Our city catering service runs restaurants in museums, town halls and hospitals, and it can't find enough waiting staff.
We invite tenders for a food delivery robot: a strip-guided waitress figure in a long, wide skirt, who brings a covered tray from the kitchen to the table.

1. 120 robots a year, at no more than €8,000 each. Wearing parts must be catalogue goods that more than one supplier sells.
2. It carries 10 kg of dishes on one tray, at least 300 x 230 mm under the cover, with its floor 900 to 1,150 mm high. The tray comes off for washing without tools.
3. It follows the magnetic strip in our floors, 30 to 50 mm wide, at up to 1.0 m/s, and finds tables by 125 kHz tags. It speaks on arrival, brings the tray within 100 mm of the table's edge, and leaves by itself once the dishes are taken.
4. It passes and turns round in aisles 1,200 mm wide, climbs 1:12 ramps, and stands on them without power.
5. From full speed it stops within 0.5 m on a level, dry floor. Among tables, at 0.3 m/s, any touch on the skirt stops it, with no more than 100 N on the person.
6. A guest may lean on a front corner of the laden tray with 200 N. Nothing tips or bends for good.
7. Eight hours' service on one charge.
8. Between 1,500 and 1,850 mm tall and at most 75 kg. Staff can push it away when it is switched off.
9. Guests see no wheels and no sensor windows.
10. Screen and emergency stop are at the back, 900 to 1,450 mm high.
11. Floors are mopped and drinks get spilt. Batteries and electrics are reached without taking the body off.
12. The maker is a plastics and metal job shop. It has no glass-fibre lay-up, and tools must be paid off within the first year.

# The design

## What the restaurant asks of the machine

I allow 61 kg for the robot, but size the drive for 70 kg in case the large shells come out heavy. Laden, that is 80 kg.

- Ramp: 80 x 9.81 / 12 = 65 N along the slope. Rolling adds about 15 N.
- Guest: 200 N at the tray's front corner, close to the line of one arm, with 10 kg on the tray.
- Touch at 0.3 m/s: the body must yield for as long as the robot takes to stop.

## Main choices

| Question | Taken | Rejected, and why |
|---|---|---|
| Where to drive | two wheels midway, four casters | Axle 200 mm further back: the front corners sweep a circle of over 1,340 mm, too wide for the aisle |
| How to feel a touch | the whole skirt hangs and swings 40 mm | Foam edge: 40 mm of crush needs about 60 mm of foam, so the turning circle grows from 1,033 to 1,153 mm, and 50 mm of guard all round no longer fits 1,200 |
| Arms | fixed | Powered shoulders: each would have to hold 111 N m when a guest leans, for a movement nobody asks for |
| Supply | two 12 V lead-acid traction batteries, 20 Ah at the two-hour rate | Lithium: lighter, but dearer, and the mass limit doesn't need it |
| Large shells | rotomoulded | Injection moulding: a tool for a 955 mm skirt isn't paid off by 120 pieces |

The price aim decides the last three.

## Wheels that stay down on a ramp

At a ramp's foot the casters, 560 mm apart, would leave a fixed middle wheel 560 / 4 / 12 = 12 mm in the air. So each drive unit hangs on a swing arm with its pivot 250 mm ahead, and 3.6° gives 15.7 mm each way. The spring is squeezed from 107 to 82 mm at 3.5 N/mm, which is 88 N. With about 42 N of the unit's own weight, each tyre bears 130 N.

| Per wheel | Needed | Available |
|---|---|---|
| Steady torque on the ramp | (65 + 15) / 2 x 0.0635 = 2.5 N m | 3 N m rated, 6 peak |
| Holding on the ramp | 2.1 N m | 0.3 x 20 = 6 N m from the brake |
| Speed | 1.0 m/s | 150 rpm x π x 0.127 m = 1.0 m/s |
| Outer bearing | 185 N x 45 / 17 = 490 N at full bump | 6201, about 3 kN static |

The motor is a 60 W, 3,000 rpm servo with a 20:1 gearhead. The wheel has its own shaft and bearings, so its load stays off the gearhead.

## A skirt that feels chairs

The skirt hangs by a flange in its neck on four rubber mounts. A steel ring stiffens the hem, and four levers on the chassis centre it. Each lever's spring pulls 50 N on an 80 mm tail, so the 160 mm nose pushes with 25 N. The lever at rest holds a switch closed and leaves it when pushed, so a broken spring stops the robot too.

Braking takes some load off the sprung wheels and leaves each 130 / (1 + 0.5 x 98 / 250) = 109 N. At 0.5 grip, and with 25 N from the levers, the laden robot brakes at (109 + 25) / 80 = 1.7 m/s². From 0.3 m/s it needs about 4 mm to open the switch, 7 while the brakes close and 27 to stop: 38 of the 40 mm.

Above 0.3 m/s the stroke is too short, so radars must slow the robot first. They look through the nylon wall and the ABS hatch in its front, which need no windows: two ahead, one behind, and one 860 mm high that watches the tray's path.

## A guest on the tray

The skirt must swing, so it can't carry the figure's upper half. A 40 x 40 x 2 steel column does. In each arm a 22 x 2 tube runs from shoulder to wrist. The guest and half the dishes bend it with 200 x 0.474 + 49 x 0.337 = 111 N m. Over a section modulus of 577 mm³ that is 193 MPa, against 355 for S355. At the very corner, 29 mm outside the arm, it is about 210. The 30 x 6 palm plate, also S355, bears more: with 220 N on that arm, (220 x 0.182 + 49 x 0.045) N m over 180 mm³ is 235 MPa at the load cell's end.

The shoulder block is an open channel, to let the screwdriver in, and takes the same moment as torque. It and the wrist block are 7075.

A load cell in each hand carries the tray and tells when it is empty.

Tipping about the front casters, 260 mm ahead: the guest and dishes give 46 N m. The weight gives 156 N m with its centre taken over the axle, less 68 for the sprung wheels. The rear casters stay down.

## Pieces

| Pieces | Material | Process and what it asks |
|---|---|---|
| Skirt, torso, head, waist band, shoulder balls | PA6 | rotomoulded: even 4 mm walls, openings cut afterwards |
| Hatches; visor | ABS; acrylic | vacuum formed, routed |
| Hands, forearms, collar, skirt blocks, hatch rails | PA12 | sintered: no tools |
| Upper arms | ABS | sawn tube |
| Tray, cover | stainless 304 | drawn: drafted or arched sides |
| Chassis, two decks | aluminium 6061 | laser cut 6 mm, tapped |
| Swing arms; arm tubes | steel S355 | laser cut and bent; tube bent once |
| Brackets, straps, guards | steel S235, aluminium 5052 | laser cut, bent |
| Column and its plates; skirt ring | steel S355 and S235 | cut, welded, powder coated |
| Pillars, posts; wheel shafts | free-cutting steel; C45 | turned |
| Shoulder and wrist blocks | aluminium 7075 | milled |
| Bumper levers | aluminium 6061 | sawn, drilled, hard anodised |

Gear motors, wheels, casters, bearings, buffers, batteries, sensors, relays and 22 mm operators are bought.

## Stop circuit and leads

The stop button and the four skirt switches lie in series with two relay coils and both brakes, so any of them cuts the drive twice and leaves the logic on. The upper body's leads rise up the front of the column. Those of the arms and head part at connectors behind the console. Only the drive units' leads flex, with the swing arms. No cable crosses a joint that turns endlessly.

## Building and servicing it

The drive units go into the chassis, then levers and switches, middle deck, batteries, and the top deck with its column. The skirt comes down over the column: its 152 mm neck opening passes shoulder stubs that reach 73 mm from the axis. Waist band, torso, arms, head, console and tray follow.

A 320 x 380 opening in the skirt's back reaches boards, fuses and batteries, and another in its front the radars there. The skirt is alike ahead and behind, so both hatches come off one tool. Wheels, motors and casters come out from below.

## Check against the brief

The soft bumpers, the hem's soft edge, the brakes' hand release, the contact in the brake resistor's lead and the boards' coating named below aren't in the model that follows yet, and I don't release it without them.

| Target | Verdict |
|---|---|
| €8,000; tools paid off in a year | Not costed: parts, hours and tools have to be priced before release; fixed arms, lead-acid batteries and rotomoulded shells serve it |
| Catalogue wearing parts | Met for bearings, bushes, casters, wheels, batteries and the suspension's buffers. Buffers cut from sheet would be parts of our own, so these are stock elastomer springs, 25 x 20 with a 10.5 bore, and the stop posts are turned to suit. Not shown for the gear motors with their brakes, which need a second supplier's type that fits, nor for the coil springs, drawn as our own: stock ones have to be found |
| 10 kg; tray | Met: 341 x 263 under the cover's rim, floor at 1,038, two thumb nuts |
| Strip, tags, voice, leaving by itself | Provided for; to be tested |
| 1.0 m/s | Met |
| Tray to table | 68 mm with a 50 mm guard field; with the tray's soft bumper and 30 mm of guard, 60 + 30 = 90 mm; to be tested |
| Aisle of 1,200 | Straight, met: 1,055, guard included. Turning takes 1,133 without the tray's soft bumper; with it the tray's corners, 490 from the middle, need 2 x (490 + 60 + 30) = 1,160, to be tested |
| 1:12 ramp, driving and holding | Met on a dry floor; needs 0.3 grip, so wet ramps are to be tested |
| Stop within 0.5 m | About 0.39 m calculated; to be tested |
| Touch at 0.3 m/s, 100 N | At the hem about 85 N expected from the springs, to be tested. The first blow is harder: ring and outriggers alone, 3.3 kg, on a shin of about 60 N/mm give 0.3 x √(60,000 x 3.3) = 134 N, so it is missed until the hem has a soft edge. Missed higher up too: at 500 mm the skirt yields only 21 mm. The wall above the hem needs soft bumpers with contacts in the stop circuit; at 500 mm the hem's outline leaves room for 60 mm of foam, but the radars must still see out and the hatches still open |
| 200 N on the tray | Frame and tipping met; the load cell comes near its rated strain, to be tested |
| Eight hours | 50 W x 8 h = 400 Wh. Lead-acid counts as worn out at 80 %, so new batteries must hold over 400 / 0.8 = 500 Wh when drained in eight hours. Ordinary 20 Ah ones, rated over 20 hours, give only about 0.9 x 480 = 432. Traction batteries hold 480 in two hours and about a tenth more in eight: 528, which leaves 422 when they are worn out. That is 5 % over on an estimated 50 W, so it isn't shown: the mean draw has to be measured, and above 422 / 8 = 53 W it needs larger batteries |
| Height | Met: 1,666 mm |
| 75 kg | Estimated at 61 to 70 kg without the soft bumpers, the hem's soft edge and the brakes' hand release; to be weighed with them |
| Pushing by hand | To be tested: the power switch, held left, opens the brakes while the batteries have charge, but beyond a crawl the motors drag on the brake resistor, so its lead needs a contact that opens while staff push. With flat batteries it is missed, so the brakes need a hand release within reach of the staff, sprung back like the switch so that nobody leaves them open; how its cables follow the swing arms is to be worked out |
| No wheels or windows in sight | Windows: met, as the radars look through closed shells. Wheels: not quite, as the skirt hides them only down to 30 mm above the floor, and from about 4 m away a seated guest can see the casters' feet. So the hem's soft edge must hang lower and yield at a ramp's foot; to be tested |
| Controls | Met: about 1,120 to 1,305 mm high |
| Mopping, spills | Most steel is plated or painted, and the wheel bearings are ordered with two seals, as open ones would take in mop water. The circuit boards have no coating against drips yet, and need one; to be tested |
| Service with the body on | Met: the rear hatch reaches batteries, boards, fuses and relays. With that one alone, the front radars and some skirt switches would need the skirt off, so there is a second hatch in front. Each switch then lies at most 294 - 320 / 2 = 134 mm beside an opening, and the tray's radar hangs on screws 420 mm above the front one, which face down to a long key. How the radars see through the hatch's edges is to be tested |
| No lay-up | Met |

Other weak spots stay open. The hem's soft edge is to be worked out; 15 mm of it would still turn within 1,133 + 30 = 1,163 mm. Tray and arms have no touch switch. That can't stay, as the tray can strike a child's face: tray and forearms need a soft bumper in the stop circuit too, carried by the arms so that the tray still comes off without tools. Its 60 mm of foam leaves room for only 30 mm of guard ahead of it at the table, where the robot creeps at 0.1 m/s and stands within 10 mm; to be tested. The 51 mm casters make a raised threshold hard to climb. The buyer has yet to say how high the thresholds are; if they stop the robot, it needs larger casters.

design.py (build123d, millimetres) builds the pieces and their assembly, and ends with product, the parts list, where each made piece names the folder of its shop programs. Part 1 of 4:

FILE: design.py
"""Waitress robot: a strip-guided differential drive under a bell skirt, carrying a covered tray on fixed arms. It faces -y; its left hand is at +x."""

import functools
import math

from build123d import *


SIDES = (1, -1)  # left, right
UP, DOWN, FRONT, BACK = (0, 0, 1), (0, 0, -1), (0, -1, 0), (0, 1, 0)
ON_BASE = (Align.CENTER, Align.CENTER, Align.MIN)
PITCH = {3: 0.5, 4: 0.7, 5: 0.8, 6: 1, 8: 1.25}
CLEAR = {3: 3.4, 4: 4.5, 5: 5.5, 6: 6.6, 8: 9}
SINK = {4: 9.2, 5: 11.4}  # for ISO 10642 heads
BOND = 0.1  # glue line under the shells


def square(x, y):
    return [(sx * x, sy * y) for sy in (-1, 1) for sx in SIDES]


# Shells. A row is: height above the piece's origin, half width, depth to the front, depth to the back, fullness (2 is an ellipse).
# Such shells are mostly laid up in glass fibre; here they are rotomoulded, formed or sintered
WALL = 4
HEM_Z = 30  # the hem clears the floor when the skirt swings
SKIRT_H, SKIRT_WALL = 955, WALL
SKIRT = [(-30, 479, 479, 479, 2.6), (140, 467, 467, 467, 2.6), (290, 440, 440, 440, 2.6), (440, 390, 390, 390, 2.6), (590, 320, 320, 320, 2.55),
         (740, 241, 241, 241, 2.5), (850, 175, 175, 175, 2.4), (940, 112, 112, 112, 2.3), (970, 91, 91, 91, 2.3)]
BAND_Z, BAND_H = 970, 120
BAND = [(-12, 132, 132, 132, 2.3), (0, 125, 125, 125, 2.3), (24, 112, 112, 112, 2.3), (62, 98, 98, 97, 2.25), (120, 89, 88, 86, 2.2), (130, 88, 87, 85, 2.2)]
TORSO_Z, TORSO_H = BAND_Z + BAND_H, 251
TORSO = [(-20, 89, 86, 85, 2.2), (0, 89, 88, 87, 2.2), (32, 90, 93, 92, 2.3), (58, 91, 103, 93, 2.35), (84, 93, 128, 94, 2.4), (112, 95, 147, 95, 2.4), (144, 96, 136, 96, 2.4),
         (176, 96, 108, 96, 2.3), (205, 93, 80, 95, 2.25), (230, 83, 58, 88, 2.15), (245, 66, 43, 76, 2.1), (254, 44, 29, 60, 2)]
BODY_Y = 14  # column and neck
NECK_Z, NECK_D = 1356, 82
HEAD = [(0, 41, 41, 41, 2), (25, 41, 41, 42, 2), (46, 42, 45, 44, 2), (57, 45, 62, 46, 2), (68, 50, 89, 49, 2.1), (100, 66, 102, 64, 2.1), (140, 83, 110, 81, 2.05), (180, 91, 115, 89, 2),
        (212, 91, 116, 88, 2), (245, 83, 108, 78, 2), (273, 66, 90, 60, 2), (293, 46, 65, 41, 2), (306, 24, 35, 21, 2), (310, 7, 9, 7, 2)]
VISOR_T, VISOR_BACK, VISOR_CHIN, VISOR_JAW_R, LENS_T, REBATE_GAP = 2.5, -6, 80, 79, 5, 1
VISOR_GAP = 1.2  # behind the visor, for the head's shrinkage, swelling and paint
EYE_X, EYE_Z, EYE_W, EYE_H, EYE_TIP_R = 42, 203, 40, 24, 8
MAGNETS = [(s * x, z) for x, z in ((26, 120), (20, 276)) for s in SIDES]  # four pairs of about 6 N hold the visor of 2 N; a suction cup lifts it off
MAGNET, KEEPER, KEEPER_SINK, MAGNET_HOLE = (12, 3), (8, 1), 0.2, 12.1  # the head's magnets are bonded with the visor on, so that each finds its own depth
COLLAR_D, COLLAR_H, COLLAR_GAP = 100, 24, 1.2
ARM_X, SHOULDER_Z, ELBOW_Z = 147, 1278, 1031
BALL_D, BALL_H, BALL_GAP, BALL_SOCKET = 134, 150, 2, 44.3
ARM_D, ELBOW_OUT, ELBOW_R = 44, 28, 28
WRIST_Y, WRIST_Z = -182, 1021
FOREARM = [(-60, 22, 22, ELBOW_Z), (-100, 22.5, 22.5, ELBOW_Z - 1), (-140, 22, 20.5, ELBOW_Z - 6), (WRIST_Y, 21, 18, WRIST_Z)]  # y, half width, half height, z
PALM = [(0.5, 21, 18, 0), (25, 22, 18.5, 0), (55, 26, 19, 0), (85, 27, 16, 2), (104, 26, 12, 3), (112, 22, 9, 3)]  # ahead of the wrist, half width, half height, rise
FINGERS, FINGER_D, FINGER_TURN = [(-19.5, 42), (-6.5, 56), (6.5, 62), (19.5, 54)], 12, 16  # place across the palm and length
THUMB, THUMB_D = [(13, -30, -4), (26, -86, 3)], 17

# Tray and cover
TRAY_Y, TRAY_Z = -322, 1037
TRAY_W, TRAY_L, TRAY_H, TRAY_T, TRAY_CORNER, TRAY_EDGE, TRAY_DRAFT = 352, 274, 26, 1, 9, 4, 2
COVER_T = 0.8
COVER = [(-30, 173.5, 134.5, 7), (0, 171.5, 132.5, 7), (20, 170, 131, 7), (29, 168, 129.5, 7), (42, 160, 123.5, 7), (58, 144, 111, 7), (74, 117, 90, 7), (87, 79, 61, 7), (93, 46, 36, 7), (95, 17, 16, 7)]  # height, half sizes, hip radius
KNOB_D, KNOB_Z, KNOB_NECK, KNOB_FOOT, KNOB_FOOT_H, KNOB_CONE_H, KNOB_BLEND, KNOB_TAP = 28, 36, 12, 22, 3, 12, 5, 12

# Hatch (one behind, and the same piece again ahead), console and the charge socket in the band
HATCH_TILT, HATCH_W, HATCH_H, HATCH_R, HATCH_GAP = 14, 320, 380, 40, 1
HATCH = Plane((0, 435, 310), x_dir=(-1, 0, 0), z_dir=(0, math.cos(math.radians(HATCH_TILT)), math.sin(math.radians(HATCH_TILT))))
HATCH_SCREWS, HATCH_SPOT = square(60, HATCH_H / 2 - 16), 10
CONSOLE_Y, CONSOLE_Z, CONSOLE, CONSOLE_T, CONSOLE_WAY, CONSOLE_SCREWS = 76, 120, (104, 200), 3, (84, 188, 8), square(47, 86)
SCREEN_AT, SCREEN, SCREEN_BODY, SCREEN_SCREWS = (0, 36), (80, 118), (66, 108), square(37, 50)  # on the console, seen from behind
STOP_AT, SWITCH_AT, SPEAKER_AT, SPEAKER_D, OPERATOR_HOLE = (22, -67), (-24, -74), (-18, -39), 36, 22.4  # IEC 60947-5-1
TORSO_SCREWS, TORSO_SPACER_D, TORSO_SPACER_WALL, SHOULDER_WAY, SHOULDER_WAY_Z = (12, 228), 12, 2.5, (40, 50, 3), 5
NICHE, NICHE_D, NICHE_DRAFT, NICHE_R = Plane((0, 84, 70), x_dir=(1, 0, 0), z_dir=BACK), 48, 15, 3
PORT_HOLE, PORT_FLANGE, PORT_L, PORT_SCREWS = 24, (26, 31, 2), 34, [(9.5, 12), (-9.5, -12)]  # XLR, D-size flange
BAND_SCREWS, BAND_SLOT, BAND_SLOT_Y, BAND_TONGUE, BAND_TONGUE_Y = [(40, -36), (-40, -36), (0, 48)], (134, 48, 6), 17, (46, 60, 12), -25
EYE_BOARD, EYE_POSTS, EYE_PLUG, EYE_WAY_D = (116, 30), [(20, 0), (-20, 0)], (0, -10), 18
BROW_Y, BROW_H, BROW_R = -58, 64, 12  # the flat behind the visor

# Chassis and decks
PLATE, CHASSIS, CHASSIS_R, CHASSIS_Z = 6, 720, 110, 70
PILLAR_D, PILLAR_L, PILLAR_TAP = 16, 140, 18
CHASSIS_TOP = CHASSIS_Z + PLATE
MIDDLE_Z = CHASSIS_TOP + PILLAR_L
MIDDLE_TOP = MIDDLE_Z + PLATE
TOP_Z = MIDDLE_TOP + PILLAR_L
TOP_TOP = TOP_Z + PLATE
MIDDLE_DECK, TOP_DECK, DECK_R = (390, 370), (310, 370), 20
SHELF = (200, 305)  # the top deck's tongue toward the hatch: width, rear edge
DECK_WINDOW, DECK_WINDOW_Y = (110, 130), -60  # lightens the middle deck
LOWER_PILLARS, UPPER_PILLARS = [*square(105, 165)[:2], *square(170, 165)[2:]], square(135, 165)
CASTERS, CASTER_BOLTS, CASTER_D, CASTER_TRAIL = square(275, 280), square(23, 23), 51, 20
GROMMET_HOLE, CHASSIS_GROMMET, MIDDLE_GROMMETS, TOP_GROMMETS, WAIST_GROMMET = 38, (0, -210), [(85, 0), (-85, 0)], [(122, 62), (-122, 62)], (0, -32)

# Drive units. Lengths along the axle run outward from the gearhead's face.
TRACK, WHEEL_D, WHEEL_W = 550, 127, 32
AXLE_Z = WHEEL_D / 2
GEAR_X, GEAR_SQUARE, GEAR_BOLTS, GEAR_BOSS, GEAR_SHAFT, GEAR_RATIO = 190, 80, square(33, 33), 28, 12, 20
MOTOR_END, BRAKE_L, ENCODER_L, TAIL_D = -130, 20, 18, 48
BRAKE_END = MOTOR_END - BRAKE_L
DRIVE_BAYS = [(-10, 110, 35), (104, 250, 54), (246, 328, 72)]  # from x, to x, half length: gear motor and wheel slide off their shaft and drop out
BRIDGE, BRIDGE_T, BRIDGE_HOLES = (16, 164), 5, [(0, s * y) for s in SIDES for y in (50, 72)]  # ties the chassis between the motors' tails, and comes off before a gear motor does
BEARING_D, BEARING_OD, BEARING_W, SPACER_D, SPACER_BORE, SPACER_L = 12, 32, 10, 16, 12.2, 7  # 6201, ordered with two seals
BEARINGS = [35, 35 + BEARING_W + SPACER_L]
SPACERS = [z + BEARING_W for z in BEARINGS]
WHEEL_AT = TRACK / 2 - WHEEL_W / 2 - GEAR_X
SHAFT_START, SHAFT_END, SHAFT_TAP, SOCKET_D, SOCKET_END, SHAFT_SHOULDER = 8, WHEEL_AT + WHEEL_W - 1, 12, 22, 29, 17
KEY, KEY_L, KEY_DEPTH, KEYS = 4, 16, 2.5, [18, WHEEL_AT + 9]  # DIN 6885
SOCKET_SLOT = (KEYS[0] - 4, KEY_L + 10)  # middle, length
HOUSING_END, HOUSING_D, HOUSING_FLANGE, HOUSING_STEP, HOUSING_TAP = 66, 44, 56, 22, 10
HOUSING_SCREWS = [(22, 0), (0, 22), (-22, 0), (0, -22)]
BEARING_SEAT, JOURNAL = BEARING_OD + 0.02, BEARING_D + 0.01  # G7, m6: the turning inner rings are pressed on, the outer rings slide in
CIRCLIP_AT, CIRCLIP_GROOVE, CIRCLIP_W = SPACERS[1] + 0.2, 33.7, 1.3  # DIN 472
SWING_T, SWING_W, SWING_TOP, SWING_TAIL, SWING_LIP, SWING_EAR, SWING_THROAT, SWING_CHEEK = 4, 68, 126, 94, 22, 14, 4, 44
SWING_X = GEAR_X + SWING_T - SWING_W / 2
# The wheels travel 15.7 each way; the foot or crest of a 1:12 ramp takes 12. Each bears 130 N, and 167 N at peak torque, which leaves all casters on the floor.
PIVOT_Y, PIVOT_Z, PIVOT_D, BUSH_D, BUSH_FLANGE, SWING = -250, 98, 10, 14, 2, 3.6
PIVOT_PIN = PIVOT_D - 0.02  # f7: it runs in the bushes as they are once pressed in
SWING_SECTION = [(s * (SWING_W - SWING_T) / 2, z - PIVOT_Z) for s, z in ((-1, PIVOT_Z - SWING_EAR), (-1, SWING_TOP - SWING_T / 2), (1, SWING_TOP - SWING_T / 2), (1, AXLE_Z - SWING_CHEEK))]
PIVOT_BLOCK, PIVOT_SCREWS, PIVOT_TAP = (SWING_W - 2 * SWING_T - 2 * BUSH_FLANGE - 0.6, 40, 35), square(18, 13), 16
DOWELS, DOWEL_D, DOWEL_L, DOWEL_DEPTH = [(s * 18, 0) for s in SIDES], 5, 16, 12
POST_Y, POST_D, POST_STEM, POST_STEP, POST_L, POST_TAP, BUFFER_T, POST_SLOT = 70, 25, 10.9, 5, 91, 16, 20, (17, 14)  # turned to suit stock elastomer springs
SPRING_D, SPRING_WIRE, SPRING_COILS, SPRING_FREE, SEAT_D, SEAT_T, SEAT_SPIGOT, SEAT_L = 36, 3, 6.5, 107, 40, 4, 28, 16
SPRING_L = MIDDLE_Z - SWING_TOP - 2 * SEAT_T
GUARD_T, GUARD_W, GUARD_HALF, GUARD_H, GUARD_FOOT = 1.5, 44, 80, 72, 24
GUARD_HOLES = square(GUARD_HALF + 14, 12)

# Batteries and their clamps
BATTERY, BATTERY_Y, BATTERY_POLES = (77, 181, 170), 150, [(22, 75), (-22, 75)]
BATTERY_NOTCH = (168, 50)
THIN = 2  # brackets
ANGLE_W, ANGLE_FOOT, ANGLE_H, ANGLE_HOLES, ANGLE_SLOT = 44, 22, 34, [(14, 12), (14, -12)], 8.5  # slotted, to be set against the batteries
ANGLES = [*(Location((s * (BATTERY[0] + 0.5), BATTERY_Y + y, CHASSIS_TOP), 90 - s * 90) for s in SIDES for y in (-50, 50)),
          *(Location((0, BATTERY_Y + s * (BATTERY[1] / 2 + 0.5), CHASSIS_TOP), s * 90) for s in SIDES)]
STRAPS, STRAP_W, STRAP_HALF, STRAP_FOOT, PAD_T, PAD_SQUEEZED = (95, 165), 25, 86, 24, 10, 7
STRAP_H = CHASSIS_TOP + BATTERY[2] + PAD_SQUEEZED + THIN - MIDDLE_TOP
STRAP_HOLES = [(s * (STRAP_HALF + 15), 0) for s in SIDES]

# Sensors under the chassis
STRIP_Y, STRIP_SENSOR, STRIP_Z, STRIP_BRACKET_W, STRIP_HOLES = -270, (180, 17, 36), 25, 140, (-50, 50)
STRIP_FOOT_HOLES = [(14, y) for y in STRIP_HOLES]
STRIP_BRACKET = Location((0, STRIP_Y, CHASSIS_Z), 90)
READER_Y, READER, READER_FLANGE, READER_SCREWS = -135, (80, 80, 28), (108, 80, 3), square(47, 30)

# The skirt hangs like a bell, by a flange in its neck, on four rubber mounts on the column. Its height and its place in the waist band are set there:
# the gap to the band is 6.4 at least; a whole swing takes 3.2 of it, and 0.7 % of swelling 0.6, as the shell grows freely toward the floor.
MOUNTS, MOUNT_D, MOUNT_H, MOUNT_CAP, MOUNT_STUD, SKIRT_WAY = square(62, 62), 20, 25, 2, 18, 152
SKIRT_TOP = HEM_Z + SKIRT_H
HANGER_TOP = SKIRT_TOP - SKIRT_WALL - MOUNT_H
HANGER_Z, SWAY_Z = HANGER_TOP - PLATE, HANGER_TOP + MOUNT_H / 2
HANGER, HANGER_R, HANGER_BAY, HANGER_BAYS = 152, 14, 42, [(76, 0), (-76, 0), (0, 92)]

# Obstacle sensors: the skirt has no windows, so they are radars that look through its wall, two ahead at knee height and one behind
# A fourth hangs under the hanger plate and looks out past the tray's rim: 400 ahead of the rim it sees from 220 to 1,230 high.
RADAR, RADAR_Z, TRAY_RADAR_Z, RADAR_BRACKET_W, RADAR_HOLES, RADAR_SPLAY = (60, 40, 20), 34, 90, 56, (-18, 18), 30
RADAR_FOOT_HOLES = [(14, y) for y in RADAR_HOLES]
RADARS = [*(Location((s * 55, -168, MIDDLE_TOP), 90 + s * RADAR_SPLAY) for s in SIDES), Location((150, 300, CHASSIS_TOP), -90)]
TRAY_RADAR = Plane((0, -80, HANGER_Z), x_dir=BACK, z_dir=DOWN).location
RADAR_SEATS = [*(place * Pos(0, 0, RADAR_Z) for place in RADARS), TRAY_RADAR * Pos(0, 0, TRAY_RADAR_Z)]

# Skirt ring and bumper. The ring in the hem swings STROKE to any side before an outrigger meets the chassis; horns on the chassis keep it from twisting.
# Four sprung levers centre it with 25 N, twice what a 1:12 ramp and starting ask together. A push of 30 N moves it 4 and opens a switch; at the stroke's end it takes 85 N.
# From 0.3 m/s the laden robot stands within 38 of the first touch: 4 to the switch, 7 in the 25 ms that the brakes take, and 27 at the tyres' grip.
RING_BAR, RING_WALL, RING_HALF, RING_R, RING_GAP, RING_TOP = 15, 1.5, 452, 355, 1, 56
STROKE, HORN_W, HORN_L = 40, 25, 52
RIGGER_T, RIGGER_W, RIGGER_H, RIGGER_FACE = 4, 100, 62, CHASSIS / 2 + STROKE
RIGGER_TOP, RIGGER_WEB = RING_TOP + RIGGER_T, RIGGER_FACE + RIGGER_T / 2
RIGGER_SECTION = [(RIGGER_WEB, RING_TOP + RIGGER_H), (RIGGER_WEB, RING_TOP + RIGGER_T / 2), (RING_HALF + 4, RING_TOP + RIGGER_T / 2)]
SWAY = round(math.degrees(math.asin(RIGGER_FACE / math.hypot(CHASSIS / 2, SWAY_Z - CHASSIS_Z)) - math.atan2(CHASSIS / 2, SWAY_Z - CHASSIS_Z)), 2)
TWIST = round(math.degrees(math.atan2(STROKE, RIGGER_FACE + RIGGER_T)), 1)
SKIRT_BLOCK_AT, SKIRT_BLOCK_W, SKIRT_BLOCK_H, SKIRT_SLOT = 426, 84, 20, 15.5  # the blocks slide out to the skirt, and are bonded to it with their tongues flush with the hem
SKIRT_BOLTS = [(SKIRT_BLOCK_AT, s * 28) for s in SIDES]
QUARTERS = [Rot(0, 0, a) for a in (0, 90, 180, 270)]
# A lever lies along y about its pivot, and +x points outward. The nose screw is set NOSE_GAP off its outrigger, and the striker screw half a turn past the switch's click; each has 3 to spare either way.
LEVER_AT, LEVER_REST, LEVER_SWING, LEVER_BAR, LEVER_ARM, LEVER_TAIL, LEVER_END = (340, 160), 14, 15.5, 14, 160, 80, 8
LEVER_PIVOT, LEVER_BORE, LEVER_SHOULDER, LEVER_WASHER, STRIKER_Y, STRIKER_X, NOSE_R, NOSE_GAP = 8, 8.1, 16, 1.6, 64, -14, 6, 1
NOSE_X = (RIGGER_FACE - NOSE_GAP - NOSE_R - LEVER_AT[0] - LEVER_ARM * math.sin(math.radians(LEVER_REST))) / math.cos(math.radians(LEVER_REST))
LEVER_Z = CHASSIS_TOP + LEVER_WASHER + LEVER_BAR / 2
LEVERS, LEVERS_IN = ([turn * Location((*LEVER_AT, LEVER_Z), angle) for turn in QUARTERS] for angle in (LEVER_REST, LEVER_REST - LEVER_SWING))
RETURN_D, RETURN_WIRE, RETURN_COILS, RETURN_FREE, RETURN_L = 18, 1.8, 20, 66, 106  # 1.25 N/mm, 50 N at rest
ANCHOR_D, ANCHOR_H, ANCHOR_STUD = 6, 10, 6
HOOK = (ANCHOR_D + RETURN_WIRE) / 2  # from a spring's end to its anchor
RETURN_Z = LEVER_Z + LEVER_BAR / 2 + ANCHOR_H
# V3 micro switch with a short roller lever: it operates with the roller 20.7 +-0.6 from the far hole, bears 0.8 more, and lets go within 0.6.
# The lever at rest holds it closed and leaves it when pushed, so that the stroke never reaches the switch, and a broken spring stops the robot too.
BUMPER, BUMPER_HOLES, BUMPER_ROLLER, BUMPER_ROLLER_Y, BUMPER_OPERATES, BUMPER_PRESSED = (16, 28, 10.3), [(5.15, 11.1), (-5.15, -11.1)], 4.8, -9, 20.7, 0.5
BUMPER_TIP = BUMPER_HOLES[1][0] + BUMPER_OPERATES - BUMPER_PRESSED
BUMPERS = [place * Pos(STRIKER_X - BUMPER_TIP, STRIKER_Y - BUMPER_ROLLER_Y, CHASSIS_TOP - LEVER_Z) for place in LEVERS]
# Two clips on each side hold the switches' lead taut, clear of wheel and lever
LEAD_D, LEAD_LANE, LEAD_Z, CLIP_Y, CLIP_FOOT, CLIP_JAWS, CLIP_MOUTH = 2, 310, BUMPER[2] / 2, 85, (13, 13, 1.5), (5, 6, 8), 1.2

# Boards and rail
BOARD_T, BOARD_R, BOARD_SPACER = 1.6, 3, 8
DRIVER_Z, MAIN_Z = MIDDLE_TOP + BOARD_SPACER, TOP_TOP + BOARD_SPACER
MAIN_BOARD, MAIN_AT, MAIN_HOLES = (170, 110), (0, 245), [*square(80, 50), (0, -50), (0, 50)]
DRIVER_BOARD, DRIVERS_AT, DRIVER_HOLES = (64, 80), [(152, 80), (-152, 80)], square(27, 35)
THERMAL_PAD = (36, 28, BOARD_SPACER + 1)  # squeezed under each driver's bridge, it leads the heat into the middle deck
MAIN_POSTS, DRIVER_POSTS = [(MAIN_AT[0] + x, MAIN_AT[1] + y) for x, y in MAIN_HOLES], [(u + x, v + y) for u, v in DRIVERS_AT for x, y in DRIVER_HOLES]
MAIN_PLUGS = {"left radar": (55, -48), "left cell": (32, -48), "strip": (15, -48), "reader": (-13, -48), "right cell": (-32, -48), "right radar": (-55, -48),
              "left driver": (63, 48), "left encoder": (45, 48), "relays": (28, 48), "stop": (12, 48), "switch": (-13, 48), "supply": (-27, 48), "right encoder": (-45, 48), "right driver": (-63, 48),
              "screen": (78, -24), "speaker": (78, 0), "eyes": (78, 24), "rear radar": (-78, -20), "inhibit": (-78, 6), "bumper": (-78, 24),
              "tray radar": (55, -30), "left brake": (56, 30), "right brake": (44, 30)}
DRIVER_PLUGS = {"supply": (0, 33), "motor": (0, -33), "signal": (-26, 0)}
RAIL_Y, RAIL_L, RAIL_SCREWS, RAIL_H = 135, 240, (-108, 108), 7.5  # EN 60715, 35 x 7.5
ON_RAIL = {"Charge fuse": (-87, 18, 60), "Fuse holder": (-67, 18, 60), "Breaker": (-47, 18, 68), "Logic fuse": (-27, 18, 60),
           "Bypass relay": (2, 36, 62), "Relay": (40, 36, 62), "Terminal block": (78, 36, 40)}  # x, width, height
POLE_Y = 29
RESISTORS = {"Precharge resistor": (92, -30), "Brake resistor": (130, -30)}
RESISTOR, RESISTOR_FOOT, RESISTOR_LUG, RESISTOR_HOLES = (29, 49, 15), 2.5, 36, [(10.7, 19.85), (-10.7, -19.85)]

# Column and arms
TUBE, TUBE_WALL, TUBE_R, COLUMN_TOP, RIVET_NUT_D = 40, 2, 4, 1328, 9  # EN 10219, bought with its inside seam scarfed
COLUMN_Z = TOP_TOP + PLATE
FOOT, FOOT_BOLTS, GUSSET, GUSSET_T = 140, square(52, 52), (44, 90), 4
WAIST, WAIST_Y, WAIST_T, BAND_TOP = (104, 110), -1, PLATE, BAND_H - 1
WAIST_Z = BAND_Z + BAND_TOP - WALL - WAIST_T
STUB_L, STUB_SCREW_X, YOKE, YOKE_NOTCH = 44, 32, (120, 36), 8
BLOCK, BLOCK_IN, BLOCK_OUT, BLOCK_BORE, BLOCK_SEAT, BLOCK_PINS, PIN_HOLE, CHANNEL = 35, 22, 23, 22.1, -17, (-8, 8), 5.3, (20, 31.5, 5.5)
SLIT_X, SLIT_W, SLIT_HINGE = 3, 2, 3  # at 5 N m the two shoulder screws close the jaw with 10 kN, and the clamp holds 30 N m about the tube
BLOCK_CHAMFER, BALL_WAY, BALL_NOTCH, BALL_NOTCH_Z = 2, (BLOCK + 0.6, BLOCK + 0.6, 3), (20, 20, 3), 20
ARM_Y = BODY_Y + TUBE / 2 - TUBE_WALL - BLOCK / 2
PIPE_D, PIPE_WALL, PIPE_R, PIPE_TOP, PIPE_Z, PIPE_END = 22, 2, 44, SHOULDER_Z + 17, 1024, -157  # precision tube, EN 10305-1
ARM_BUSHES, ARM_BUSH_T, ARM_BUSH_GRIP = (ELBOW_Z + 50, SHOULDER_Z - 40), 8, 0.4
SPIGOT_D, SPIGOT_L, WRIST_PIN = 17.6, 36, 20
WRIST_W, WRIST_LOW, WRIST_HIGH, WRIST_BODY, WRIST_SHELF, WRIST_L, WRIST_RELIEF, WRIST_GROOVE, HAND_SCREWS = 20, -15, 10, 38, 68, 88, 1, (6, 6.5), (32, 80)
# Steel cells of 100 kg: a guest who leans on the laden tray's corner strains one about as much as its rated load does
CELL, CELL_L, CELL_Y, CELL_HOLES = 12.7, 80, PIPE_END - WRIST_BODY - 2, (5, 20, 60, 75)
PALM_PLATE, PALM_FROM = (30, 200), 52
STUD_Y, STUD_L, STUD_SLOT = -375, 12, (10, 6.6)  # two studs under the tray's whole floor, and two thumb nuts, let it come off for washing
CELL_Z = TRAY_Z - PLATE - CELL
NECK_STEM, NECK_STEM_L, NECK_WAIST, NECK_FLANGE, NECK_FLANGE_T, NECK_BORE = 35.5, 32, 42, 70, 6, 16
NECK_PIN, NECK_HOLE = COLUMN_TOP - TORSO_Z - TORSO_SCREWS[1], NECK_FLANGE + 6
NECK_SCREWS = [(27.5 * math.cos(math.radians(a)), 27.5 * math.sin(math.radians(a))) for a in (90, 210, 330)]
NECK_WAY, NECK_WAY_D, NECK_NUT_D = (0, -27.5), 11, 7
TIES = (620, 750, 880)
COUPLER, COUPLER_Z, COUPLERS = (10, 13, 30), 1182, {"left cell": (1, 22), "right cell": (-1, 22), "eyes": (1, 6)}  # behind the console: side of the column, y


def blend(rows, count):
    """Rows at even steps, on curves that pass through the given ones and never overshoot them."""
    steps = [math.hypot(b[0] - a[0], max(abs(v - u) for u, v in zip(a[1:-1], b[1:-1]))) for a, b in zip(rows, rows[1:])]
    rates = [[(v - u) / h for u, v in zip(a, b)] for a, b, h in zip(rows, rows[1:], steps)]
    slopes = [rates[0], *([2 * p * q / (p + q) if p * q > 0 else 0 for p, q in zip(a, b)] for a, b in zip(rates, rates[1:])), rates[-1]]
    out = []
    for i in range(count):
        s, k = i * sum(steps) / (count - 1), 0
        while k < len(steps) - 1 and s > steps[k]:
            s, k = s - steps[k], k + 1
        t, h = s / steps[k], steps[k]
        out.append([(1 + 2 * t) * (1 - t) ** 2 * a + t * (1 - t) ** 2 * h * p + t * t * (3 - 2 * t) * b + t * t * (t - 1) * h * q
                    for a, b, p, q in zip(rows[k], rows[k + 1], slopes[k], slopes[k + 1])])
    return out


def radius(row, angle):
    """How far a row's outline lies from the axis, at an angle in radians from +x."""
    _, half, front, back, n = row
    return (abs(math.cos(angle) / half) ** n + abs(math.sin(angle) / (back if math.sin(angle) > 0 else front)) ** n) ** (-1 / n)


@functools.cache
def lofted(rows, wall, count, spokes, ruled):
    rows = blend(rows, count)
    angles = [math.pi / 2 + 2 * math.pi * j / spokes for j in range(spokes)]
    wires = []
    for i, row in enumerate(rows):
        below, above = rows[max(i - 1, 0)], rows[min(i + 1, count - 1)]
        slopes = [(radius(above, a) - radius(below, a)) / (above[0] - below[0]) for a in angles]
        mean = sum(slopes) / spokes
        rise = wall * mean / math.hypot(1, mean)
        points = []
        for a, slope in zip(angles, slopes):
            r = radius(row, a)
            swing = (radius(row, a + 0.01) - radius(row, a - 0.01)) / (0.02 * r)
            r += slope * rise - wall * math.hypot(1, slope, swing)
            points.append((r * math.cos(a), r * math.sin(a), row[0] + rise))
        wires.append(Wire([Edge.make_spline(points, periodic=True, parameters=list(range(spokes + 1)))]))
    return Solid.make_loft(wires, ruled)


def skin(rows, wall=0.0, count=24, spokes=32, ruled=False):
    """The smooth solid through the rows; with a wall, the room inside it."""
    return lofted(tuple(rows), wall, count, spokes, ruled)


def head_skin(wall=0.0):
    return skin(HEAD, wall, 56)


def torso_skin(wall=0.0):
    return skin(TORSO, wall, 36)


def at(origin, z_dir=UP, x_dir=None):
    return Plane(origin, x_dir=x_dir, z_dir=z_dir).location


def spots(place, points, z=0):
    """Points given on a placed piece, in the product's frame."""
    return [tuple(round(v, 3) for v in (place * Pos(*p, z)).position) for p in points]


def half_section(*points):
    """The section of a round piece, from (radius, z) corners."""
    return Face(Wire.make_polygon([(r, 0, z) for r, z in points]))


def bent_section(corners, t):
    """The section in XZ of a sheet whose middle runs through the corners; each bend has an inner radius of one thickness."""
    with BuildSketch(Plane.XZ) as section:
        with BuildLine():
            FilletPolyline(*corners, radius=1.5 * t)
        trace(line_width=t)
    return section.sketch


def hat(half, height, foot, t):
    """The corners of a hat section that stands on z = 0."""
    return [(-half - foot, t / 2), (-half, t / 2), (-half, height - t / 2), (half, height - t / 2), (half, t / 2), (half + foot, t / 2)]


def core_depth(d, depth):
    """How deep the full diameter of the tapping drill goes under a blind thread."""
    return depth + 3 * PITCH[d]


def tapped(d, depth):
    """A blind thread that enters at z = 0, with its tapping hole and the drill's point."""
    core, end = (d - PITCH[d]) / 2, core_depth(d, depth)
    return Solid.revolve(half_section((0, 0), (d / 2, 0), (d / 2, -depth), (core, -depth), (core, -end), (0, -end - 0.6 * core)), 360, Axis.Z)


def rod(start, end, d):
    start, end = Vector(start), Vector(end)
    return Solid.make_cylinder(d / 2, (end - start).length, Plane(start, z_dir=end - start))


def holes(points, d):
    """Holes along z, right through the piece that is being built."""
    with Locations(*[p[:2] for p in points]):
        Cylinder(d / 2, 400, mode=Mode.SUBTRACT)


# Skirt and hatch

def skirt_body(wall=0.0):
    with BuildPart() as body:
        add(skin(SKIRT, wall))
        split(bisect_by=Plane.XY.offset(SKIRT_H - wall), keep=Keep.BOTTOM)
    return body.part


def make_skirt():
    with BuildPart() as skirt:
        add(skirt_body())
        add(skirt_body(SKIRT_WALL), mode=Mode.SUBTRACT)
        split(bisect_by=Plane.XY)
        for (x, y), d in [((0, 0), SKIRT_WAY), *((point, CLEAR[6]) for point in MOUNTS)]:  # the flange passes over the column's stubs, and lies on the mounts
            add(rod((x, y, SKIRT_H + 1), (x, y, SKIRT_H - SKIRT_WALL - 1), d), mode=Mode.SUBTRACT)
        for turn in QUARTERS[::2]:  # hatch openings, behind and ahead
            with BuildSketch(Plane(turn * HATCH.location)):
                RectangleRounded(HATCH_W, HATCH_H, HATCH_R)
            extrude(amount=60, both=True, mode=Mode.SUBTRACT)
    return skirt.part


@functools.cache
def hatch_skin(wall=0.0):
    """The skirt's body as seen from the hatch's plane."""
    return HATCH.to_local_coords(skin(SKIRT, wall))


@functools.cache
def hatch_seats():
    """The spot faces under the hatch's screws."""
    return [(x, y, round(max(p.Z for p, _ in hatch_skin().find_intersection_points(Axis((abs(x), y, -100), UP))) - 1, 1)) for x, y in HATCH_SCREWS]


def make_hatch():
    with BuildPart() as hatch:
        with BuildSketch():
            RectangleRounded(HATCH_W - 2 * HATCH_GAP, HATCH_H - 2 * HATCH_GAP, HATCH_R - HATCH_GAP)
        extrude(amount=60, both=True)
        add(hatch_skin(), mode=Mode.INTERSECT)
        add(hatch_skin(SKIRT_WALL), mode=Mode.SUBTRACT)
        with Locations(*hatch_seats()):
            Cylinder(HATCH_SPOT / 2, 10, align=ON_BASE, mode=Mode.SUBTRACT)
        holes(HATCH_SCREWS, CLEAR[5])
    return hatch.part


def hatch_rail(end):  # bonded behind the upper or lower edge of the opening
    seats = [seat for seat in hatch_seats() if seat[1] * end > 0]
    with BuildPart() as rail:
        with BuildSketch():
            with Locations((0, end * HATCH_H / 2)):
                RectangleRounded(170, 56, 8)
        extrude(amount=60, both=True)
        add(hatch_skin(SKIRT_WALL + 4), mode=Mode.SUBTRACT)
        for x, y, z in seats:
            add(rod((x, y, z), (x, y, z - 16), 14))
        add(hatch_skin(SKIRT_WALL + BOND), mode=Mode.INTERSECT)
        holes(seats, 6)
    return rail.part


def make_upper_hatch_rail():
    return hatch_rail(1)


def make_lower_hatch_rail():
    return hatch_rail(-1)


def make_skirt_block():  # its origin lies on the outrigger, between its two screws
    inside = lambda wall: Pos(-SKIRT_BLOCK_AT, 0, HEM_Z - RIGGER_TOP) * skin(SKIRT, wall)
    with BuildPart() as block:
        with Locations((20, 0, HEM_Z - RIGGER_TOP)):  # the glued face reaches down to the hem
            Box(60, SKIRT_BLOCK_W, RIGGER_TOP - HEM_Z + SKIRT_BLOCK_H, align=ON_BASE)
        add(inside(SKIRT_WALL + 4), mode=Mode.SUBTRACT)
        with Locations((20, 0, 0)):
            Box(60, SKIRT_BLOCK_W, 5, align=ON_BASE)
        with Locations(*[(0, y) for _, y in SKIRT_BOLTS]):  # bosses for the inserts
            Cylinder(7, 10, align=ON_BASE)
        with BuildSketch(Plane.XZ):  # rib
            Polygon((-10, 0), (48, 0), (48, SKIRT_BLOCK_H - 2), (36, SKIRT_BLOCK_H - 2), (-10, 6), align=None)
        extrude(amount=2, both=True)
        add(inside(SKIRT_WALL + BOND), mode=Mode.INTERSECT)
        holes([(0, y) for _, y in SKIRT_BOLTS], 6)
    return block.part


# Waist and torso

def niche(grow=0.0):
    """A sunk flat for the charge socket."""
    d = NICHE_D + 2 * grow * math.tan(math.radians(45 - NICHE_DRAFT / 2))
    with BuildPart() as dent:
        with BuildSketch(NICHE.offset(-grow)):
            Circle(d / 2)
        extrude(amount=50, taper=-NICHE_DRAFT)
        fillet(dent.faces().sort_by(Axis.Y)[0].edges(), NICHE_R + grow)
    return dent.part


def band_body(wall=0.0):
    with BuildPart() as body:
        add(skin(BAND, wall))
        split(bisect_by=Plane.XY.offset(BAND_TOP - wall), keep=Keep.BOTTOM)
        add(niche(wall), mode=Mode.SUBTRACT)
    return body.part


def band_way():
    """The opening that passes over the column's stubs and the cable bush."""
    with BuildSketch() as way:
        with Locations((0, BAND_SLOT_Y)):
            RectangleRounded(*BAND_SLOT)
        with Locations((0, BAND_TONGUE_Y)):
            RectangleRounded(*BAND_TONGUE)
    return way.sketch


def make_waist_band():
    with BuildPart() as band:
        add(band_body())
        add(band_body(WALL), mode=Mode.SUBTRACT)
        split(bisect_by=Plane.XY)
        extrude(Plane.XY.offset(BAND_H) * band_way(), amount=-WALL - 1, mode=Mode.SUBTRACT)
        for x, y in BAND_SCREWS:
            add(rod((x, y, BAND_H), (x, y, BAND_H - WALL - 1), CLEAR[5]), mode=Mode.SUBTRACT)
        with BuildSketch(NICHE):
            Circle(PORT_HOLE / 2)
            with Locations(*PORT_SCREWS):
                Circle(2)
        extrude(amount=-WALL - 1, mode=Mode.SUBTRACT)
    return band.part


def ball_body(wall=0.0):
    with BuildPart() as ball:
        with BuildSketch(Plane.XZ):
            Ellipse(BALL_D / 2 - wall, BALL_H / 2 - wall)
            split(bisect_by=Plane.YZ)
        revolve(axis=Axis.Z)
        Box(BALL_H, BALL_H, BALL_H - 2 * wall - 0.2, mode=Mode.INTERSECT)  # a small flat at each pole
    return ball.part


def torso_body(wall=0.0):
    """With a flat back for the console, and a hollow for each shoulder ball."""
    with BuildPart() as body:
        add(torso_skin(wall))
        split(bisect_by=Plane.XY.offset(TORSO_H - wall), keep=Keep.BOTTOM)
        split(bisect_by=Plane.XZ.offset(wall - CONSOLE_Y))
        for s in SIDES:
            add(Location((s * ARM_X, ARM_Y, SHOULDER_Z - TORSO_Z), 90 - s * 90) * ball_body(-BALL_GAP - wall), mode=Mode.SUBTRACT)
    return body.part


CONSOLE_PLANE = Plane((0, CONSOLE_Y, CONSOLE_Z), x_dir=(-1, 0, 0), z_dir=BACK)


def make_torso():
    with BuildPart() as torso:
        add(torso_body())
        add(torso_body(WALL), mode=Mode.SUBTRACT)
        split(bisect_by=Plane.XY)
        add(rod((0, BODY_Y, TORSO_H - 20), (0, BODY_Y, TORSO_H + 1), NECK_HOLE), mode=Mode.SUBTRACT)
        with BuildSketch(Plane.YZ):  # way for the shoulder blocks and their cables
            with Locations((ARM_Y, SHOULDER_Z - TORSO_Z + SHOULDER_WAY_Z)):
                RectangleRounded(*SHOULDER_WAY)
        extrude(amount=ARM_X, both=True, mode=Mode.SUBTRACT)
        with BuildSketch(CONSOLE_PLANE):
            RectangleRounded(*CONSOLE_WAY)
            with Locations(*CONSOLE_SCREWS):
                Circle(2)
            with Locations(*[(0, z - CONSOLE_Z) for z in TORSO_SCREWS]):
                Circle(CLEAR[6] / 2)
        extrude(amount=-WALL - 1, mode=Mode.SUBTRACT)
    return torso.part


SCREEN_HOLES = [(SCREEN_AT[0] + x, SCREEN_AT[1] + y) for x, y in SCREEN_SCREWS]


def make_console():
    with BuildPart() as panel:
        with BuildSketch():
            RectangleRounded(*CONSOLE, 12)
            with Locations(SCREEN_AT):
                RectangleRounded(SCREEN_BODY[0] + 1, SCREEN_BODY[1] + 1, 1, mode=Mode.SUBTRACT)
            with Locations(SPEAKER_AT):  # sound holes
                Circle(2.5, mode=Mode.SUBTRACT)
                with PolarLocations(9, 6):
                    Circle(2.5, mode=Mode.SUBTRACT)
        extrude(amount=CONSOLE_T)
        holes([STOP_AT, SWITCH_AT], OPERATOR_HOLE)
        holes(CONSOLE_SCREWS, CLEAR[3])
        holes(SCREEN_HOLES, 3)
    return panel.part


TORSO_SPACER_L = CONSOLE_Y - WALL - BODY_Y - TUBE / 2


def make_torso_spacer():
    with BuildPart() as spacer:
        Cylinder(TORSO_SPACER_D / 2, TORSO_SPACER_L, align=ON_BASE)
        holes([(0, 0)], TORSO_SPACER_D - 2 * TORSO_SPACER_WALL)
    return spacer.part


# Head

def make_collar():
    neck, seat = NECK_D / 2 + COLLAR_GAP, NECK_Z - TORSO_Z - TORSO_H - COLLAR_GAP
    with BuildPart() as collar:
        with BuildSketch(Plane.XZ):
            with BuildLine():
                Polyline((neck + 2, COLLAR_H), (neck, COLLAR_H), (neck, seat), (NECK_FLANGE / 2 + 0.4, seat), (NECK_FLANGE / 2 + 0.4, seat - 4), (neck + 2, 0), (COLLAR_D / 2, 0), (COLLAR_D / 2, 2))
                RadiusArc((COLLAR_D / 2, 2), (neck + 2, COLLAR_H), 45)
            make_face()
        revolve(axis=Axis.Z)
    return collar.part


def face_window(behind=0.0, below=0.0):
    """The room of the visor, drawn from the side, with a margin behind and below it."""
    with BuildPart() as window:
        with BuildSketch(Plane.YZ) as side:
            with Locations((VISOR_BACK + behind, VISOR_CHIN - below)):
                Rectangle(200, 300, align=(Align.MAX, Align.MIN))
            fillet(side.vertices().group_by(Axis.X)[-1].sort_by(Axis.Y)[0], VISOR_JAW_R + below)
        extrude(amount=120, both=True)
    return window.part


def eye_flank():
    """The radius of the long arcs of an eye, and where they meet its tips."""
    tip, half = EYE_W / 2 - EYE_TIP_R, EYE_H / 2
    r = (tip ** 2 + half ** 2 - EYE_TIP_R ** 2) / (2 * (half - EYE_TIP_R))
    share = r / (r - EYE_TIP_R)
    return r, tip * share, (r - half) * (share - 1)


def eye_outline(s, grow=0.0):
    r, x, z = eye_flank()
    with BuildSketch(Plane.XZ.offset(40)) as eye:
        with BuildLine():
            for k in SIDES:
                ThreePointArc((s * EYE_X + x, EYE_Z + k * z), (s * EYE_X, EYE_Z + k * EYE_H / 2), (s * EYE_X - x, EYE_Z + k * z))
                ThreePointArc((s * EYE_X + k * x, EYE_Z + z), (s * EYE_X + k * EYE_W / 2, EYE_Z), (s * EYE_X + k * x, EYE_Z - z))
        make_face()
        if grow:
            offset(amount=grow)
    return eye.sketch


def brow_notch(grow=0.0):
    """The room for the eye board behind the visor, drawn from the side."""
    half, reach = BROW_H / 2 + grow * math.tan(math.pi / 6), 70
    with BuildPart() as notch:
        with BuildSketch(Plane.YZ) as side:
            with Locations((BROW_Y + grow, EYE_Z)):
                Polygon((0, -half), (0, half), (-reach, half + reach * math.tan(math.pi / 6)), (-reach, -half - reach * math.tan(math.pi / 6)), align=None)
            fillet(side.vertices().group_by(Axis.X)[-1], BROW_R + grow)
        extrude(amount=120, both=True)
    return notch.part


def head_body():
    with BuildPart() as body:
        add(head_skin())
        add(face_window(REBATE_GAP, REBATE_GAP) - head_skin(VISOR_T + VISOR_GAP), mode=Mode.SUBTRACT)  # rebate for the visor
        add(brow_notch(), mode=Mode.SUBTRACT)
    return body.part


def head_room():
    """The inside follows the rebate in four steps."""
    with BuildPart() as room:
        add(head_skin(WALL))
        split(bisect_by=Plane.XY.offset(WALL))
        for share, behind, below in ((0.3, 5, 3.7), (0.55, 4.7, 3), (0.8, 4, 2), (1, 2.7, 0.6)):
            add(face_window(behind, below) - head_skin(WALL + share * (VISOR_T + VISOR_GAP)), mode=Mode.SUBTRACT)
        add(brow_notch(WALL + 0.4), mode=Mode.SUBTRACT)
    return room.part


@functools.cache
def magnet_seats():
    """Planes that touch the visor's back, their z pointing outward."""
    hits = [min(head_skin(VISOR_T).find_intersection_points(Axis((x, 0, z), FRONT)), key=lambda hit: hit[0].Y) for x, z in MAGNETS]
    return [Plane(point, z_dir=normal) for point, normal in hits]


def make_head():
    with BuildPart() as head:
        add(head_body())
        add(head_room(), mode=Mode.SUBTRACT)
        for (x, z), d in [*((post, 4) for post in EYE_POSTS), (EYE_PLUG, EYE_WAY_D)]:  # inserts and cable ways
            add(rod((x, BROW_Y - 1, EYE_Z + z), (x, BROW_Y + WALL + 1, EYE_Z + z), d), mode=Mode.SUBTRACT)
        for (x, y), d in [*((p, NECK_NUT_D) for p in NECK_SCREWS), (NECK_WAY, NECK_WAY_D)]:
            add(rod((x, y, -1), (x, y, WALL + 1), d), mode=Mode.SUBTRACT)
        for seat in magnet_seats():
            add(rod(seat.offset(1).origin, seat.offset(-WALL - 3).origin, MAGNET_HOLE), mode=Mode.SUBTRACT)
    return head.part


def make_visor():
    with BuildPart() as visor:
        add(head_skin())
        add(face_window(), mode=Mode.INTERSECT)
        add(head_skin(VISOR_T), mode=Mode.SUBTRACT)
        for s in SIDES:
            extrude(eye_outline(s), amount=100, dir=FRONT, mode=Mode.SUBTRACT)
    return visor.part


def make_left_eye_lens():
    with BuildPart() as lens:
        extrude(eye_outline(1, 2.5), amount=100, dir=FRONT)
        add(head_skin(VISOR_T + BOND), mode=Mode.INTERSECT)
        extrude(eye_outline(1, -0.2), amount=100, dir=FRONT)
        add(head_skin(), mode=Mode.INTERSECT)
        add(head_skin(LENS_T), mode=Mode.SUBTRACT)
    return lens.part


def make_right_eye_lens():
    with BuildPart() as lens:
        add(mirror(make_left_eye_lens(), Plane.YZ, mode=Mode.PRIVATE))
    return lens.part


# Arms. The ball's +x points outward; the sleeves have their origin in the elbow.

def make_shoulder_ball():
    with BuildPart() as ball:
        add(ball_body())
        add(ball_body(WALL), mode=Mode.SUBTRACT)
        add(rod((0, 0, -BALL_H), (0, 0, 0), BALL_SOCKET), mode=Mode.SUBTRACT)
        with BuildSketch(Plane.YZ):  # seat on the shoulder block, with a notch for the cable
            RectangleRounded(*BALL_WAY)
            with Locations((0, BALL_NOTCH_Z)):
                RectangleRounded(*BALL_NOTCH)
        extrude(amount=-BALL_D, mode=Mode.SUBTRACT)
    return ball.part


def elbow_room():
    """Rounds the outer corner of the mitred elbow."""
    with BuildPart() as room:
        with BuildSketch(Plane.YZ) as side:
            with Locations((ELBOW_OUT, -ELBOW_OUT)):
                Rectangle(400, 400, align=(Align.MAX, Align.MIN))
            fillet(side.vertices().group_by(Axis.X)[-1].sort_by(Axis.Y)[0], ELBOW_R)
        extrude(amount=ARM_D, both=True)
    return room.part


MITRE = Plane((0, 0, 0), z_dir=(0, 1, 1))
UPPER_ARM_L = SHOULDER_Z - BLOCK / 2 - 0.5 - ELBOW_Z  # shut in between the forearm and the shoulder block


def make_upper_arm():
    with BuildPart() as sleeve:
        with BuildSketch(Plane.XY.offset(UPPER_ARM_L)):
            Circle(ARM_D / 2)
            Circle(ARM_D / 2 - WALL, mode=Mode.SUBTRACT)
        extrude(amount=-UPPER_ARM_L - ARM_D)
        add(elbow_room(), mode=Mode.INTERSECT)
        split(bisect_by=MITRE)
    return sleeve.part


def make_arm_bush():  # two centre each upper arm on its tube
    with BuildPart() as bush:
        Cylinder((ARM_D + ARM_BUSH_GRIP) / 2 - WALL, ARM_BUSH_T, align=ON_BASE)
        holes([(0, 0)], PIPE_D - ARM_BUSH_GRIP)
    return bush.part


def make_forearm():
    pipe, pipe_end, pin = PIPE_Z - ELBOW_Z, PIPE_END - ARM_Y, PIPE_END + WRIST_PIN - ARM_Y
    with BuildPart() as sleeve:
        for y, half_w, half_h, z in FOREARM:
            with BuildSketch(Plane.XZ.offset(ARM_Y - y)):
                with Locations((0, z - ELBOW_Z)):
                    Ellipse(half_w, half_h)
        loft()
        add(rod((0, ARM_D, 0), (0, FOREARM[0][0] - ARM_Y, 0), ARM_D))
        add(rod((0, ARM_D, 0), (0, -100, 0), ARM_D - 2 * WALL), mode=Mode.SUBTRACT)
        add(rod((0, -90, pipe), (0, pipe_end, pipe), PIPE_D + 0.4), mode=Mode.SUBTRACT)
        with BuildSketch(Plane.XZ.offset(-pipe_end - 0.5)):  # pocket for the wrist block
            with Locations((0, pipe + (WRIST_LOW + WRIST_HIGH) / 2)):
                Rectangle(WRIST_W + 0.6, WRIST_HIGH - WRIST_LOW + 0.6)
        extrude(amount=40, mode=Mode.SUBTRACT)
        add(rod((0, pin, pipe), (0, pin, -40), CLEAR[5]), mode=Mode.SUBTRACT)
        add(rod((0, pin, pipe + WRIST_LOW), (0, pin, -40), 10.5), mode=Mode.SUBTRACT)
        add(elbow_room(), mode=Mode.INTERSECT)
        split(bisect_by=MITRE, keep=Keep.BOTTOM)
    return sleeve.part


def digit(start, end, d):
    """A finger: round, with a domed tip."""
    length = (Vector(end) - Vector(start)).length
    with BuildPart(Plane(start, z_dir=Vector(end) - Vector(start))) as finger:
        Cylinder(d / 2, length + d / 2, align=ON_BASE)
        fillet(finger.edges().filter_by(GeomType.CIRCLE), d / 2 - 0.5)
    return finger.part


def make_left_hand():
    """Palm up, its origin in the wrist. It hides the load cell and touches neither that nor the tray."""
    floor, turn = PIPE_Z + WRIST_LOW - WRIST_Z, math.radians(FINGER_TURN)
    pockets = [(WRIST_W + 0.6, 0, PIPE_END - WRIST_L - 0.5, floor), (CELL + 4, 0, CELL_Y - CELL_L - 3, CELL_Z - 2.5 - WRIST_Z), (PALM_PLATE[0] + 4, CELL_Y - PALM_FROM + 3, -400, TRAY_Z - PLATE - 2 - WRIST_Z)]
    with BuildPart() as hand:
        for ahead, half_w, half_h, rise in PALM:
            with BuildSketch(Plane.XZ.offset(ahead)):
                with Locations((0, rise)):
                    Ellipse(half_w, half_h)
        loft()
        for x, length in FINGERS:
            add(digit((x * 0.9, -96, 1), (x - length * math.sin(turn), -100 - length * math.cos(turn), 1.5), FINGER_D))
        add(digit(*THUMB, THUMB_D))
        split(bisect_by=Plane.XY.offset(TRAY_Z - 2 - WRIST_Z), keep=Keep.BOTTOM)
        for width, start, end, z in pockets:
            with Locations((0, (start + end) / 2 - WRIST_Y, z)):
                Box(width, start - end, 40, align=ON_BASE, mode=Mode.SUBTRACT)
        for y in CELL_HOLES[:2]:
            add(rod((0, CELL_Y - y - WRIST_Y, floor - 3.5), (0, CELL_Y - y - WRIST_Y, 0), 10.5), mode=Mode.SUBTRACT)
        for y in (PIPE_END - ahead - WRIST_Y for ahead in HAND_SCREWS):
            holes([(0, y)], CLEAR[4])
            add(rod((0, y, floor - 3), (0, y, -30), 8.5), mode=Mode.SUBTRACT)
    return hand.part


def make_right_hand():
    with BuildPart() as hand:
        add(mirror(make_left_hand(), Plane.YZ, mode=Mode.PRIVATE))
    return hand.part



def pan(inset=0.0, height=TRAY_H):
    with BuildPart() as body:
        with BuildSketch(Plane.XY.offset(inset)):
            RectangleRounded(TRAY_W - 2 * inset, TRAY_L - 2 * inset, TRAY_CORNER - inset)
        extrude(amount=height - inset, taper=-TRAY_DRAFT)
        fillet(body.edges().group_by(Axis.Z)[0], TRAY_EDGE - inset)
    return body.part

def make_tray():
    with BuildPart() as tray:
        add(pan())
        add(pan(TRAY_T, TRAY_H + 1), mode=Mode.SUBTRACT)
    return tray.part


def vault(wall=0.0):
    """The cover's body: four arched sides that meet in rounded hips under a small flat."""
    rows = blend(COVER, 22)
    with BuildPart() as body:
        for i, (z, half_w, half_l, hip) in enumerate(rows):
            below, above = rows[max(i - 1, 0)], rows[min(i + 1, len(rows) - 1)]
            slopes = [(above[k] - below[k]) / (above[0] - below[0]) for k in (1, 2)]
            rise = wall * sum(slopes) / math.hypot(2, sum(slopes))
            less = [wall * math.hypot(1, slope) - slope * rise for slope in slopes]
            with BuildSketch(Plane.XY.offset(z + rise)):
                RectangleRounded(2 * (half_w - less[0]), 2 * (half_l - less[1]), hip - min(less))
        loft()
    return body.part


def make_cover():
    with BuildPart() as cover:
        add(vault())
        split(bisect_by=Plane.XY)
        add(vault(COVER_T), mode=Mode.SUBTRACT)
        holes([(0, 0)], CLEAR[5])
    return cover.part


KNOB_MEETS = KNOB_Z - math.sqrt(KNOB_D ** 2 - KNOB_NECK ** 2) / 2


def knob_section():
    with BuildSketch() as half:
        with BuildLine():
            Polyline((0, KNOB_Z + KNOB_D / 2), (0, 0), (KNOB_FOOT / 2, 0), (KNOB_FOOT / 2, KNOB_FOOT_H), (KNOB_NECK / 2, KNOB_CONE_H), (KNOB_NECK / 2, KNOB_MEETS))
            ThreePointArc((KNOB_NECK / 2, KNOB_MEETS), (KNOB_D / 2, KNOB_Z), (0, KNOB_Z + KNOB_D / 2))
        make_face()
        fillet(half.vertices().filter_by(lambda v: abs(v.X - KNOB_NECK / 2) < 0.01), KNOB_BLEND)
    return half.sketch


def make_knob():
    with BuildPart() as knob:
        revolve(Plane.XZ * knob_section(), Axis.Z)
        add(at((0, 0, 0), DOWN) * tapped(5, KNOB_TAP), mode=Mode.SUBTRACT)
    return knob.part


# Chassis and decks

RADAR_FEET = [[p[:2] for p in spots(place, RADAR_FOOT_HOLES)] for place in RADARS]
READER_HOLES = [(x, READER_Y + y) for x, y in READER_SCREWS]
on_levers = lambda x, y, levers=LEVERS: [spots(place, [(x, y)])[0][:2] for place in levers]
LEVER_PIVOTS, LEVER_ANCHORS, FIXED_ANCHORS = on_levers(0, 0), on_levers(0, LEVER_TAIL), on_levers(2 * HOOK - RETURN_L, LEVER_TAIL)
LEVER_STOPS = [*on_levers(-(LEVER_BAR + DOWEL_D) / 2, LEVER_TAIL), *on_levers((LEVER_BAR + DOWEL_D) / 2, LEVER_TAIL, LEVERS_IN)]
CHASSIS_TAPS = {3: [p[:2] for place in BUMPERS for p in spots(place, BUMPER_HOLES)],
                4: [*(p[:2] for place in ANGLES for p in spots(place, ANGLE_HOLES)), *((s * TRACK / 2 + y, x) for s in SIDES for x, y in GUARD_HOLES),
                    *(p[:2] for p in spots(STRIP_BRACKET, STRIP_FOOT_HOLES)), *READER_HOLES, *RADAR_FEET[2]],
                5: [*BRIDGE_HOLES, *FIXED_ANCHORS], 6: LEVER_PIVOTS}
CASTER_HOLES = [(u + x, v + y) for u, v in CASTERS for x, y in CASTER_BOLTS]
PIVOT_HOLES = [(s * SWING_X + x, PIVOT_Y + y) for s in SIDES for x, y in PIVOT_SCREWS]
DOWEL_HOLES = [(s * SWING_X + x, PIVOT_Y + y) for s in SIDES for x, y in DOWELS]
POSTS = [(s * SWING_X, POST_Y) for s in SIDES]
SPRINGS = [(s * SWING_X, 0) for s in SIDES]
STRAP_FEET = [(x, y) for y in STRAPS for x, _ in STRAP_HOLES]
RESISTOR_FEET = [(u + x, v + y) for u, v in RESISTORS.values() for x, y in RESISTOR_HOLES]
MIDDLE_TAPS = {3: DRIVER_POSTS, 4: [*STRAP_FEET, *RADAR_FEET[0], *RADAR_FEET[1]]}
TOP_TAPS = {3: [*RESISTOR_FEET, *MAIN_POSTS], 4: [(x, RAIL_Y) for x in RAIL_SCREWS]}
FOOT_HOLES = [(x, BODY_Y + y) for x, y in FOOT_BOLTS]


def make_chassis_plate():
    with BuildPart() as plate:
        with BuildSketch() as outline:
            RectangleRounded(RIGGER_W + 2 * STROKE + 2 * HORN_W, CHASSIS + 2 * HORN_L, 10)  # horns, ahead and behind
            with Locations(*[(0, s * (CHASSIS / 2 + HORN_L)) for s in SIDES]):  # the room in which an outrigger swings
                RectangleRounded(RIGGER_W + 2 * STROKE, 2 * HORN_L, STROKE, mode=Mode.SUBTRACT)
            RectangleRounded(CHASSIS, CHASSIS, CHASSIS_R)
            with BuildSketch(mode=Mode.SUBTRACT) as bays:
                for s in SIDES:
                    for start, end, half in DRIVE_BAYS:
                        with Locations((s * (start + end) / 2, 0)):
                            Rectangle(end - start, 2 * half)
                fillet(bays.vertices(), 5)
        extrude(amount=PLATE)
        holes(LOWER_PILLARS, CLEAR[8])
        holes([*PIVOT_HOLES, *POSTS], CLEAR[6])
        holes(CASTER_HOLES, RIVET_NUT_D)
        holes([*DOWEL_HOLES, *LEVER_STOPS], DOWEL_D)
        for d, points in CHASSIS_TAPS.items():
            holes(points, d)
        holes([CHASSIS_GROMMET], GROMMET_HOLE)
    return plate.part


def make_bridge():
    with BuildPart() as bridge:
        with BuildSketch():
            RectangleRounded(*BRIDGE, 5)
        extrude(amount=BRIDGE_T)
        holes(BRIDGE_HOLES, CLEAR[5])
    return bridge.part


def make_middle_deck():
    with BuildPart() as deck:
        with BuildSketch() as outline:
            Rectangle(*MIDDLE_DECK)
            fillet(outline.vertices(), DECK_R)
            with Locations((0, BATTERY_NOTCH[1])):
                Rectangle(BATTERY_NOTCH[0], MIDDLE_DECK[1], align=(Align.CENTER, Align.MIN), mode=Mode.SUBTRACT)
            fillet(outline.vertices().filter_by(lambda v: abs(v.X) < BATTERY_NOTCH[0] / 2 + 1), 5)
            with Locations((0, DECK_WINDOW_Y)):
                RectangleRounded(*DECK_WINDOW, DECK_R, mode=Mode.SUBTRACT)
        extrude(amount=PLATE)
        holes([*LOWER_PILLARS, *UPPER_PILLARS], CLEAR[8])
        holes(SPRINGS, CLEAR[6])
        holes(MIDDLE_GROMMETS, GROMMET_HOLE)
        for d, points in MIDDLE_TAPS.items():
            holes(points, d)
    return deck.part


def make_top_deck():
    with BuildPart() as deck:
        with BuildSketch() as outline:
            RectangleRounded(*TOP_DECK, DECK_R)
            Rectangle(*SHELF, align=(Align.CENTER, Align.MIN))
            fillet(outline.vertices().filter_by(lambda v: abs(v.X) < SHELF[0] / 2 + 1), DECK_R / 2)
        extrude(amount=PLATE)
        holes([*UPPER_PILLARS, *FOOT_HOLES], CLEAR[8])
        holes(TOP_GROMMETS, GROMMET_HOLE)
        for d, points in TOP_TAPS.items():
            holes(points, d)
    return deck.part
